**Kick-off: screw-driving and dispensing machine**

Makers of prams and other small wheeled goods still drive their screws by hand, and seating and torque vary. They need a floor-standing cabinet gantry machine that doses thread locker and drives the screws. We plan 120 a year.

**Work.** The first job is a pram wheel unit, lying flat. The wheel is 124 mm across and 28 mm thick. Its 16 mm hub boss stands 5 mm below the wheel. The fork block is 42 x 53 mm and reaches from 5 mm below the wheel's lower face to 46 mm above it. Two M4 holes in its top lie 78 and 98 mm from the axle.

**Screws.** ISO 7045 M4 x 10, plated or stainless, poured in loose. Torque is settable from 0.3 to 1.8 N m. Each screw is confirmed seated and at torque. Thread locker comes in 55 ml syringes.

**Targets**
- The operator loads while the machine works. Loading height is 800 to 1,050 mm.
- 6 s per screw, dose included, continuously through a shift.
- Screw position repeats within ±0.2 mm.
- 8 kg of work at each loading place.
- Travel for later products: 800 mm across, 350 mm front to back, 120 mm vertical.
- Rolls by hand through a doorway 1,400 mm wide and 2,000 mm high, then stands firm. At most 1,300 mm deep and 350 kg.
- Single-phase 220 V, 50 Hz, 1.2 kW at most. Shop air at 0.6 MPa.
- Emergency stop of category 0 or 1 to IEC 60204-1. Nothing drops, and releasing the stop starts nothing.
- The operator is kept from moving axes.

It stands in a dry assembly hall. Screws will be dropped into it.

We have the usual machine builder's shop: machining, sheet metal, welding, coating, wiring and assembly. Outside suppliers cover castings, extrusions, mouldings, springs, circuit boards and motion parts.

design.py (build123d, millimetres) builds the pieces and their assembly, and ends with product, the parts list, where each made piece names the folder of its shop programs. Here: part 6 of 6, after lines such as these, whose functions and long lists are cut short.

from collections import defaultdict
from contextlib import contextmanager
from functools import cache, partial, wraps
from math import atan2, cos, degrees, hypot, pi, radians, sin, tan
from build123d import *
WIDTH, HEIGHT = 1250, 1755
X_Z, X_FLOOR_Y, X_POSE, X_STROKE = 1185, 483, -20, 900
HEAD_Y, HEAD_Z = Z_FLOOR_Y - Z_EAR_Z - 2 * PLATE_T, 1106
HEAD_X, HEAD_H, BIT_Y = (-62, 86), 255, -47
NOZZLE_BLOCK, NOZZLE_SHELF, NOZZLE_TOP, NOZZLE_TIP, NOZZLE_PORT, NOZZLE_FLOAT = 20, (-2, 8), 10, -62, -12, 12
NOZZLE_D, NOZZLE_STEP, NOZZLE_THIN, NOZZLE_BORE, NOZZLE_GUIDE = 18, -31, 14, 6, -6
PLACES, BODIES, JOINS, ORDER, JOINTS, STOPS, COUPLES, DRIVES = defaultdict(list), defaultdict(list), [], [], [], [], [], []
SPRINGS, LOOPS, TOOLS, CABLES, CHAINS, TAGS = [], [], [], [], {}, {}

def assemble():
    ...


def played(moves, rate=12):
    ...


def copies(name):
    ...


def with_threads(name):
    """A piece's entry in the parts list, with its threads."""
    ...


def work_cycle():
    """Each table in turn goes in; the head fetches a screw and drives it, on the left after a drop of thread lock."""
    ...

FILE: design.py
if __name__ == "__main__":
    assemble()
    assembly = Compound(children=[
        *copies("Left front leg"),  # Left front leg
        *copies("Sill tube"),  # Sill tube
        *copies("Long tube"),  # Long tube
        *copies("Right front leg"),  # Right front leg
        *copies("Cross tube"),  # Cross tube
        *copies("Rear leg"),  # Rear leg
        *copies("Caster pad"),  # Caster pad
        *copies("Deck lug"),  # Deck lug
        *copies("Floor pan"),  # Floor pan
        *copies("Plate rail"),  # Plate rail
        *copies("Stud"),  # Stud
        *copies("Side skin"),  # Side skin
        *copies("Rear skin"),  # Rear skin
        *copies("Clinch nut M4"),  # Clinch nut M4
        *copies("Ledge cheek"),  # Ledge cheek
        *copies("Ledge bar"),  # Ledge bar
        *copies("Ledge"),  # Ledge
        *copies("Clinch nut M3"),  # Clinch nut M3
        *copies("Earth tag"),  # Earth tag
        *copies("Nut M5"),  # Nut M5
        *copies("Rivet nut M4"),  # Rivet nut M4
        *copies("Rivet nut M5"),  # Rivet nut M5
        *copies("Caster plate"),  # Caster plate
        *copies("Caster body"),  # Caster body
        *copies("Caster wheel"),  # Caster wheel
        *copies("Caster foot"),  # Caster foot
        *copies("Hexagon screw M8x16"),  # Hexagon screw M8x16
        *copies("Deck"),  # Deck
        *copies("Large grommet"),  # Large grommet
        *copies("Slot grommet"),  # Slot grommet
        *copies("Deck edging"),  # Deck edging
        *copies("Dowel"),  # Dowel
        *copies("Cord clamp"),  # Cord clamp
        *copies("Cap screw M4x25"),  # Cap screw M4x25
        *copies("Button screw M5x8"),  # Button screw M5x8
        *copies("Front post"),  # Front post
        *copies("Rear post"),  # Rear post
        *copies("Column"),  # Column
        *copies("Rest pin"),  # Rest pin
        *copies("Countersunk screw M8x25"),  # Countersunk screw M8x25
        *copies("Cap screw M8x20"),  # Cap screw M8x20
        *copies("Mains gland"),  # Mains gland
        *copies("Panel nut M16"),  # Panel nut M16
        *copies("Filter regulator"),  # Filter regulator
        *copies("Dump valve"),  # Dump valve
        *copies("Valve manifold"),  # Valve manifold
        *copies("Vacuum ejector"),  # Vacuum ejector
        *copies("Button screw M4x8"),  # Button screw M4x8
        *copies("Flow control"),  # Flow control
        *copies("Fan"),  # Fan
        *copies("Fan guard"),  # Fan guard
        *copies("Button screw M4x40"),  # Button screw M4x40
        *copies("Lock nut M4"),  # Lock nut M4
        *copies("Air filter"),  # Air filter
        *copies("Button screw M4x25"),  # Button screw M4x25
        *copies("Electrical plate"),  # Electrical plate
        *copies("Standoff"),  # Standoff
        *copies("Large washer M5"),  # Large washer M5
        *copies("DIN rail"),  # DIN rail
        *copies("Button screw M4x6"),  # Button screw M4x6
        *copies("Breaker"),  # Breaker
        *copies("Contactor"),  # Contactor
        *copies("Safety relay"),  # Safety relay
        *copies("Logic supply"),  # Logic supply
        *copies("Terminal row"),  # Terminal row
        *copies("Wiring duct"),  # Wiring duct
        *copies("Stepper drive"),  # Stepper drive
        *copies("Motor supply"),  # Motor supply
        *copies("Motion controller"),  # Motion controller
        *copies("Screwdriver supply"),  # Screwdriver supply
        *copies("Valve board"),  # Valve board
        *copies("Button screw M3x6"),  # Button screw M3x6
        *copies("Button plate"),  # Button plate
        *copies("Push button"),  # Push button
        *copies("Panel nut M19"),  # Panel nut M19
        *copies("Power switch"),  # Power switch
        *copies("Power rocker"),  # Power rocker
        *copies("Stop guard"),  # Stop guard
        *copies("Emergency stop"),  # Emergency stop
        *copies("Panel nut M22"),  # Panel nut M22
        *copies("Panel stud"),  # Panel stud
        *copies("Y body"),  # Y body
        *copies("Small grommet"),  # Small grommet
        *copies("Y end block"),  # Y end block
        *copies("Countersunk screw M4x12"),  # Countersunk screw M4x12
        *copies("Axis motor"),  # Axis motor
        *copies("Axis motor rotor"),  # Axis motor rotor
        *copies("Pulley"),  # Pulley
        *copies("Set screw M4x8"),  # Set screw M4x8
        *copies("Cap screw M4x12"),  # Cap screw M4x12
        *copies("Cap screw M5x16"),  # Cap screw M5x16
        *copies("Y rail"),  # Y rail
        *copies("Rail block"),  # Rail block
        *copies("Idler"),  # Idler
        *copies("Idler bearing inner ring"),  # Idler bearing inner ring
        *copies("Idler bearing outer ring"),  # Idler bearing outer ring
        *copies("Idler ring"),  # Idler ring
        *copies("Idler axle"),  # Idler axle
        *copies("Y belt"),  # Y belt
        *copies("Cap screw M5x25"),  # Cap screw M5x25
        *copies("Home sensor"),  # Home sensor
        *copies("Cap screw M3x8"),  # Cap screw M3x8
        *copies("End stop"),  # End stop
        *copies("Table buffer"),  # Table buffer
        *copies("Buffer"),  # Buffer
        *copies("Cap screw M4x35"),  # Cap screw M4x35
        *copies("Belt clamp"),  # Belt clamp
        *copies("Belt jaw"),  # Belt jaw
        *copies("Cap screw M3x12"),  # Cap screw M3x12
        *copies("Y saddle"),  # Y saddle
        *copies("Cap screw M4x10"),  # Cap screw M4x10
        *copies("Y cover"),  # Y cover
        *copies("Button screw M3x8"),  # Button screw M3x8
        *copies("X beam"),  # X beam
        *copies("Button screw M8x16"),  # Button screw M8x16
        *copies("X rail"),  # X rail
        *copies("X belt"),  # X belt
        *copies("X saddle"),  # X saddle
        *copies("X end plate"),  # X end plate
        *copies("Countersunk screw M5x20"),  # Countersunk screw M5x20
        *copies("X cover"),  # X cover
        *copies("Column cap"),  # Column cap
        *copies("Column edging"),  # Column edging
        *copies("Z body"),  # Z body
        *copies("Z rail"),  # Z rail
        *copies("Z saddle"),  # Z saddle
        *copies("Nut bracket"),  # Nut bracket
        *copies("Ball screw"),  # Ball screw
        *copies("Ball nut"),  # Ball nut
        *copies("Cap screw M4x20"),  # Cap screw M4x20
        *copies("Z foot block"),  # Z foot block
        *copies("Foot bearing inner ring"),  # Foot bearing inner ring
        *copies("Foot bearing outer ring"),  # Foot bearing outer ring
        *copies("Z bearing block"),  # Z bearing block
        *copies("Small dowel"),  # Small dowel
        *copies("Button screw M5x12"),  # Button screw M5x12
        *copies("Thrust bearing inner ring"),  # Thrust bearing inner ring
        *copies("Thrust bearing outer ring"),  # Thrust bearing outer ring
        *copies("Z bearing cap"),  # Z bearing cap
        *copies("Bearing nut"),  # Bearing nut
        *copies("Coupling"),  # Coupling
        *copies("Motor pillar"),  # Motor pillar
        *copies("Z motor plate"),  # Z motor plate
        *copies("Cap screw M6x65"),  # Cap screw M6x65
        *copies("Z motor"),  # Z motor
        *copies("Z motor rotor"),  # Z motor rotor
        *copies("Z cover"),  # Z cover
        *copies("X plate"),  # X plate
        *copies("Cap screw M5x12"),  # Cap screw M5x12
        *copies("X chain bracket"),  # X chain bracket
        *copies("Socket plate"),  # Socket plate
        *copies("Small air bulkhead"),  # Small air bulkhead
        *copies("Panel nut M12"),  # Panel nut M12
        *copies("Signal socket"),  # Signal socket
        *copies("Driver socket"),  # Driver socket
        *copies("Air bulkhead"),  # Air bulkhead
        *copies("Z plate"),  # Z plate
        *copies("Head plate"),  # Head plate
        *copies("Spring block"),  # Spring block
        *copies("Countersunk screw M3x16"),  # Countersunk screw M3x16
        *copies("Cap screw M5x20"),  # Cap screw M5x20
        *copies("Head rail"),  # Head rail
        *copies("Depth sensor"),  # Depth sensor
        *copies("Long head block"),  # Long head block
        *copies("Short head block"),  # Short head block
        *copies("Cylinder bracket"),  # Cylinder bracket
        *copies("Nozzle holder"),  # Nozzle holder
        *copies("Guide pillar"),  # Guide pillar
        *copies("Nozzle spring"),  # Nozzle spring
        *copies("Nozzle"),  # Nozzle
        *copies("Elbow fitting"),  # Elbow fitting
        *copies("Feed cylinder"),  # Feed cylinder
        *copies("Feed piston rod"),  # Feed piston rod
        *copies("Cylinder nut"),  # Cylinder nut
        *copies("Thin nut M5"),  # Thin nut M5
        *copies("Push rod"),  # Push rod
        *copies("Feed spring"),  # Feed spring
        *copies("Driver slide"),  # Driver slide
        *copies("Lock nut M6"),  # Lock nut M6
        *copies("Driver seat"),  # Driver seat
        *copies("Driver body"),  # Driver body
        *copies("Driver nose"),  # Driver nose
        *copies("Driver lever"),  # Driver lever
        *copies("Driver spindle"),  # Driver spindle
        *copies("Lever tie"),  # Lever tie
        *copies("Bit"),  # Bit
        *copies("Driver cap"),  # Driver cap
        *copies("Cap screw M4x30"),  # Cap screw M4x30
        *copies("Dose cylinder"),  # Dose cylinder
        *copies("Dose piston rod"),  # Dose piston rod
        *copies("Floating joint"),  # Floating joint
        *copies("Syringe slide"),  # Syringe slide
        *copies("Syringe seat"),  # Syringe seat
        *copies("Syringe barrel"),  # Syringe barrel
        *copies("Syringe top"),  # Syringe top
        *copies("Syringe air cap"),  # Syringe air cap
        *copies("Syringe needle"),  # Syringe needle
        *copies("Syringe cap"),  # Syringe cap
        *copies("Table plate"),  # Table plate
        *copies("Y chain bracket"),  # Y chain bracket
        *copies("Button screw M4x10"),  # Button screw M4x10
        *copies("Fixture base"),  # Fixture base
        *copies("Fixture post"),  # Fixture post
        *copies("Sensor box"),  # Sensor box
        *copies("Anvil cylinder"),  # Anvil cylinder
        *copies("Anvil piston rod"),  # Anvil piston rod
        *copies("Reed switch"),  # Reed switch
        *copies("Clamp foot"),  # Clamp foot
        *copies("Clamp cylinder"),  # Clamp cylinder
        *copies("Clamp piston rod"),  # Clamp piston rod
        *copies("Clamp arm"),  # Clamp arm
        *copies("Clamp cover screw"),  # Clamp cover screw
        *copies("Tee fitting"),  # Tee fitting
        *copies("Countersunk screw M4x20"),  # Countersunk screw M4x20
        *copies("Countersunk screw M5x40"),  # Countersunk screw M5x40
        *copies("Fixture top"),  # Fixture top
        *copies("Nest"),  # Nest
        *copies("Nest stop"),  # Nest stop
        *copies("Countersunk screw M6x20"),  # Countersunk screw M6x20
        *copies("Work wheel"),  # Work wheel
        *copies("Work fork"),  # Work fork
        *copies("Work stem"),  # Work stem
        *copies("Clamp finger"),  # Clamp finger
        *copies("Riser board"),  # Riser board
        *copies("Presenter base"),  # Presenter base
        *copies("Button screw M5x6"),  # Button screw M5x6
        *copies("Presenter controller"),  # Presenter controller
        *copies("Gate post"),  # Gate post
        *copies("Countersunk screw M5x16"),  # Countersunk screw M5x16
        *copies("Spill tray"),  # Spill tray
        *copies("Gate plate"),  # Gate plate
        *copies("Disc motor"),  # Disc motor
        *copies("Disc motor rotor"),  # Disc motor rotor
        *copies("Countersunk screw M3x8"),  # Countersunk screw M3x8
        *copies("Thrust washer"),  # Thrust washer
        *copies("Index disc"),  # Index disc
        *copies("Set screw M4x6"),  # Set screw M4x6
        *copies("Fibre head"),  # Fibre head
        *copies("Screw sensor"),  # Screw sensor
        *copies("Screw sensor lens"),  # Screw sensor lens
        *copies("Air jet"),  # Air jet
        *copies("Rubber mount"),  # Rubber mount
        *copies("Shaker"),  # Shaker
        *copies("Screw track"),  # Screw track
        *copies("Hopper floor"),  # Hopper floor
        *copies("Hopper end"),  # Hopper end
        *copies("Hopper weir"),  # Hopper weir
        *copies("Hopper chute"),  # Hopper chute
        *copies("Hopper rear end"),  # Hopper rear end
        *copies("Brush motor"),  # Brush motor
        *copies("Brush motor shaft"),  # Brush motor shaft
        *copies("Sweep brush"),  # Sweep brush
        *copies("Lifter"),  # Lifter
        *copies("Lifter bracket"),  # Lifter bracket
        *copies("Lifter motor"),  # Lifter motor
        *copies("Lifter motor shaft"),  # Lifter motor shaft
        *copies("Lifter crank"),  # Lifter crank
        *copies("Crank pin"),  # Crank pin
        *copies("Countersunk screw M3x10"),  # Countersunk screw M3x10
        *copies("Presenter left side"),  # Presenter left side
        *copies("Presenter right side"),  # Presenter right side
        *copies("Presenter front"),  # Presenter front
        *copies("Case stud"),  # Case stud
        *copies("Presenter inlet"),  # Presenter inlet
        *copies("Presenter switch"),  # Presenter switch
        *copies("Presenter lamp"),  # Presenter lamp
        *copies("Fuse holder"),  # Fuse holder
        *copies("Presenter hood"),  # Presenter hood
        *copies("Filling tube"),  # Filling tube
        *copies("Presenter foot"),  # Presenter foot
        *copies("Riser top"),  # Riser top
        *copies("Cap screw M5x30"),  # Cap screw M5x30
        *copies("Cap screw M5x80"),  # Cap screw M5x80
        *copies("Presenter lid"),  # Presenter lid
        *copies("Y chain fixed end"),  # Y chain fixed end
        *copies("Y chain link"),  # Y chain link
        *copies("Y chain moving end"),  # Y chain moving end
        *copies("X chain fixed end"),  # X chain fixed end
        *copies("X chain link"),  # X chain link
        *copies("X chain moving end"),  # X chain moving end
        *copies("Cable hood"),  # Cable hood
        *copies("T-nut"),  # T-nut
        *copies("Side profile"),  # Side profile
        *copies("Gusset"),  # Gusset
        *copies("Cap screw M6x16"),  # Cap screw M6x16
        *copies("Long profile"),  # Long profile
        *copies("Cap screw M8x45"),  # Cap screw M8x45
        *copies("Header strip"),  # Header strip
        *copies("Post strip"),  # Post strip
        *copies("Header panel"),  # Header panel
        *copies("Touchscreen"),  # Touchscreen
        *copies("Screen glass"),  # Screen glass
        *copies("Screen clamp"),  # Screen clamp
        *copies("Button screw M6x12"),  # Button screw M6x12
        *copies("Roof"),  # Roof
        *copies("Side pane"),  # Side pane
        *copies("Washer M6"),  # Washer M6
        *copies("Button screw M6x16"),  # Button screw M6x16
        *copies("Rear pane"),  # Rear pane
        *copies("Door catch"),  # Door catch
        *copies("Button screw M4x12"),  # Button screw M4x12
        *copies("Door"),  # Door
        *copies("Door pull"),  # Door pull
        *copies("Hinge frame leaf"),  # Hinge frame leaf
        *copies("Hinge door leaf"),  # Hinge door leaf
        *copies("Countersunk screw M5x12"),  # Countersunk screw M5x12
        *copies("Cord tie"),  # Cord tie
    ])
    product = {
        "name": "Cartesian gantry robot for screw driving and dispensing, with two shuttle tables",
        "yearly": 120,
        "pieces": {name: with_threads(name) for name in PLACES},

        "bodies": BODIES, "joins": JOINS, "joints": JOINTS, "stops": STOPS, "couples": COUPLES,
        "loops": LOOPS, "springs": SPRINGS, "drives": DRIVES, "tools": TOOLS, "order": ORDER,
        # Rails
        #   220 V, 10 A: cord 3 x 1.5 through the rear gland, breaker, power switch, terminal row.
        #     Earth: from the terminal row to the frame, the electrical plate, the deck and the button plate, each on a stud of its own;
        #     from the frame to each door; from each presenter's inlet to its base and its front.
        #     Feeds the logic supply and, through the contactor, the motor and screwdriver supplies and both presenters (2 A fuses).
        #   48 V, 12.5 A: motor supply to the four stepper drives (7 A each); its clamp takes what they feed back as they brake.
        #   30 V, 3.3 A: screwdriver supply.
        #   24 V, 5 A: logic supply to the controller, touchscreen, safety relay, valve board, sensors and fan.
        #   Air, 0.5 MPa: from the filter-regulator straight to the vacuum ejector, and through the dump valve to the valve manifold, all outside on the rear skin.
        # Loads
        #   X motor (5 A) and encoder: drive x, one 8 mm cable up the left column to the motor's socket.
        #   Y motors (5 A) and encoders: drives y1 and y2, one 8 mm cable each, under the deck.
        #   Z motor (3 A) and encoder: drive z; its brake: valve board output 8, which the brake output of drive z works, so that the
        #     brake lets go only while the motor holds; all in one 9 mm cable through the X chain.
        #   Screwdriver motor, hall sensors and clutch switch: screwdriver supply, 6 mm cable through the X chain.
        #   Valves (feed, dose, syringe air, left and right clamps, jets) and ejector: valve board outputs 1 to 7, 4 mm leads.
        #     The cylinders' 4 mm tubes and the 6 mm vacuum hose run through the chains, the jets' 6 mm tubes through the deck.
        #   Each presenter's disc motor, index encoder, shaker, lifter and brush motors, screw sensor and lamp: its own controller.
        #   Touchscreen: 7 mm cable down the right front post.   Fan: logic supply, 4 mm cable.
        #   All leads and tubes of the head plug into the socket plate on the carriage.
        # Inputs of the controller, by cables of 3 to 5 mm; the drives' alarms come in on its axis ports
        #   1 to 4: home sensors X, Y1, Y2, Z.   5 to 9: five push buttons.   10: safety relay closed.   11, 12: "screw ready".
        #   13 to 16: reed switches of the feed and dose cylinders.   17: vacuum switch (screw held).   18: pressure switch.
        #   19: depth sensor (screw home).   20: torque reached.
        #   21, 22: a table's clamps shut and anvils up, in series; 23, 24: its clamps open; one 3 mm chain cable, 3 x 0.14, through each Y chain.
        # Emergency stop, category 1: both contacts to the safety relay, 5 mm cable
        #   At once: the drives' quick-stop inputs (a loaded table stands within 0.1 s), the screwdriver's start line, and input 10,
        #     on which the controller ends the cycle. The valves stay as they are, so the clamps keep hold while the table brakes.
        #   After 0.3 s: the contactor drops the 48 V, the 30 V and both presenters, the Z brake closes, and the dump valve vents the air.
        #     The clamps go limp where they stand, and the pilot check valves keep the head's slides from falling.
        #     The ejector keeps its air, and the controller leaves it switched on, so that the nozzle keeps its screw.
        #   Releasing the stop starts nothing: the relay closes only on the third push button, its monitored reset. The air then
        #     comes back slowly, and the cycle waits for a start button.
        "cables": CABLES,
        "show": played(work_cycle()),
        "tolerances": {"together": [["Y body", "Deck"], ["X plate", "X saddle"], ["X plate", "Z body"], ["Z body", "Z foot block"], ["Z body", "Z bearing block"],
                                    ["Z plate", "Z saddle"], ["Head plate", "Z plate"], ["Driver seat", "Driver slide"]]},  # their dowel holes are reamed through both, once they are lined up
        "carries": [{"on": [f"Fixture top-{k}"], "newtons": 80} for k in (1, 2)],
        "spec": {"grams": 280000,
                 "size": [WIDTH, None, HEIGHT], "volts": 220, "watts": 1200,
                 "flows": [{"of": "air", "bar": 0.6, "bore": 1.2,
                            "in": [X_POSE, HEAD_Y + BIT_Y, HEAD_Z + NOZZLE_TIP + 2], "out": [X_POSE + NOZZLE_D, HEAD_Y + BIT_Y, HEAD_Z + NOZZLE_PORT + 15]}]},
    }
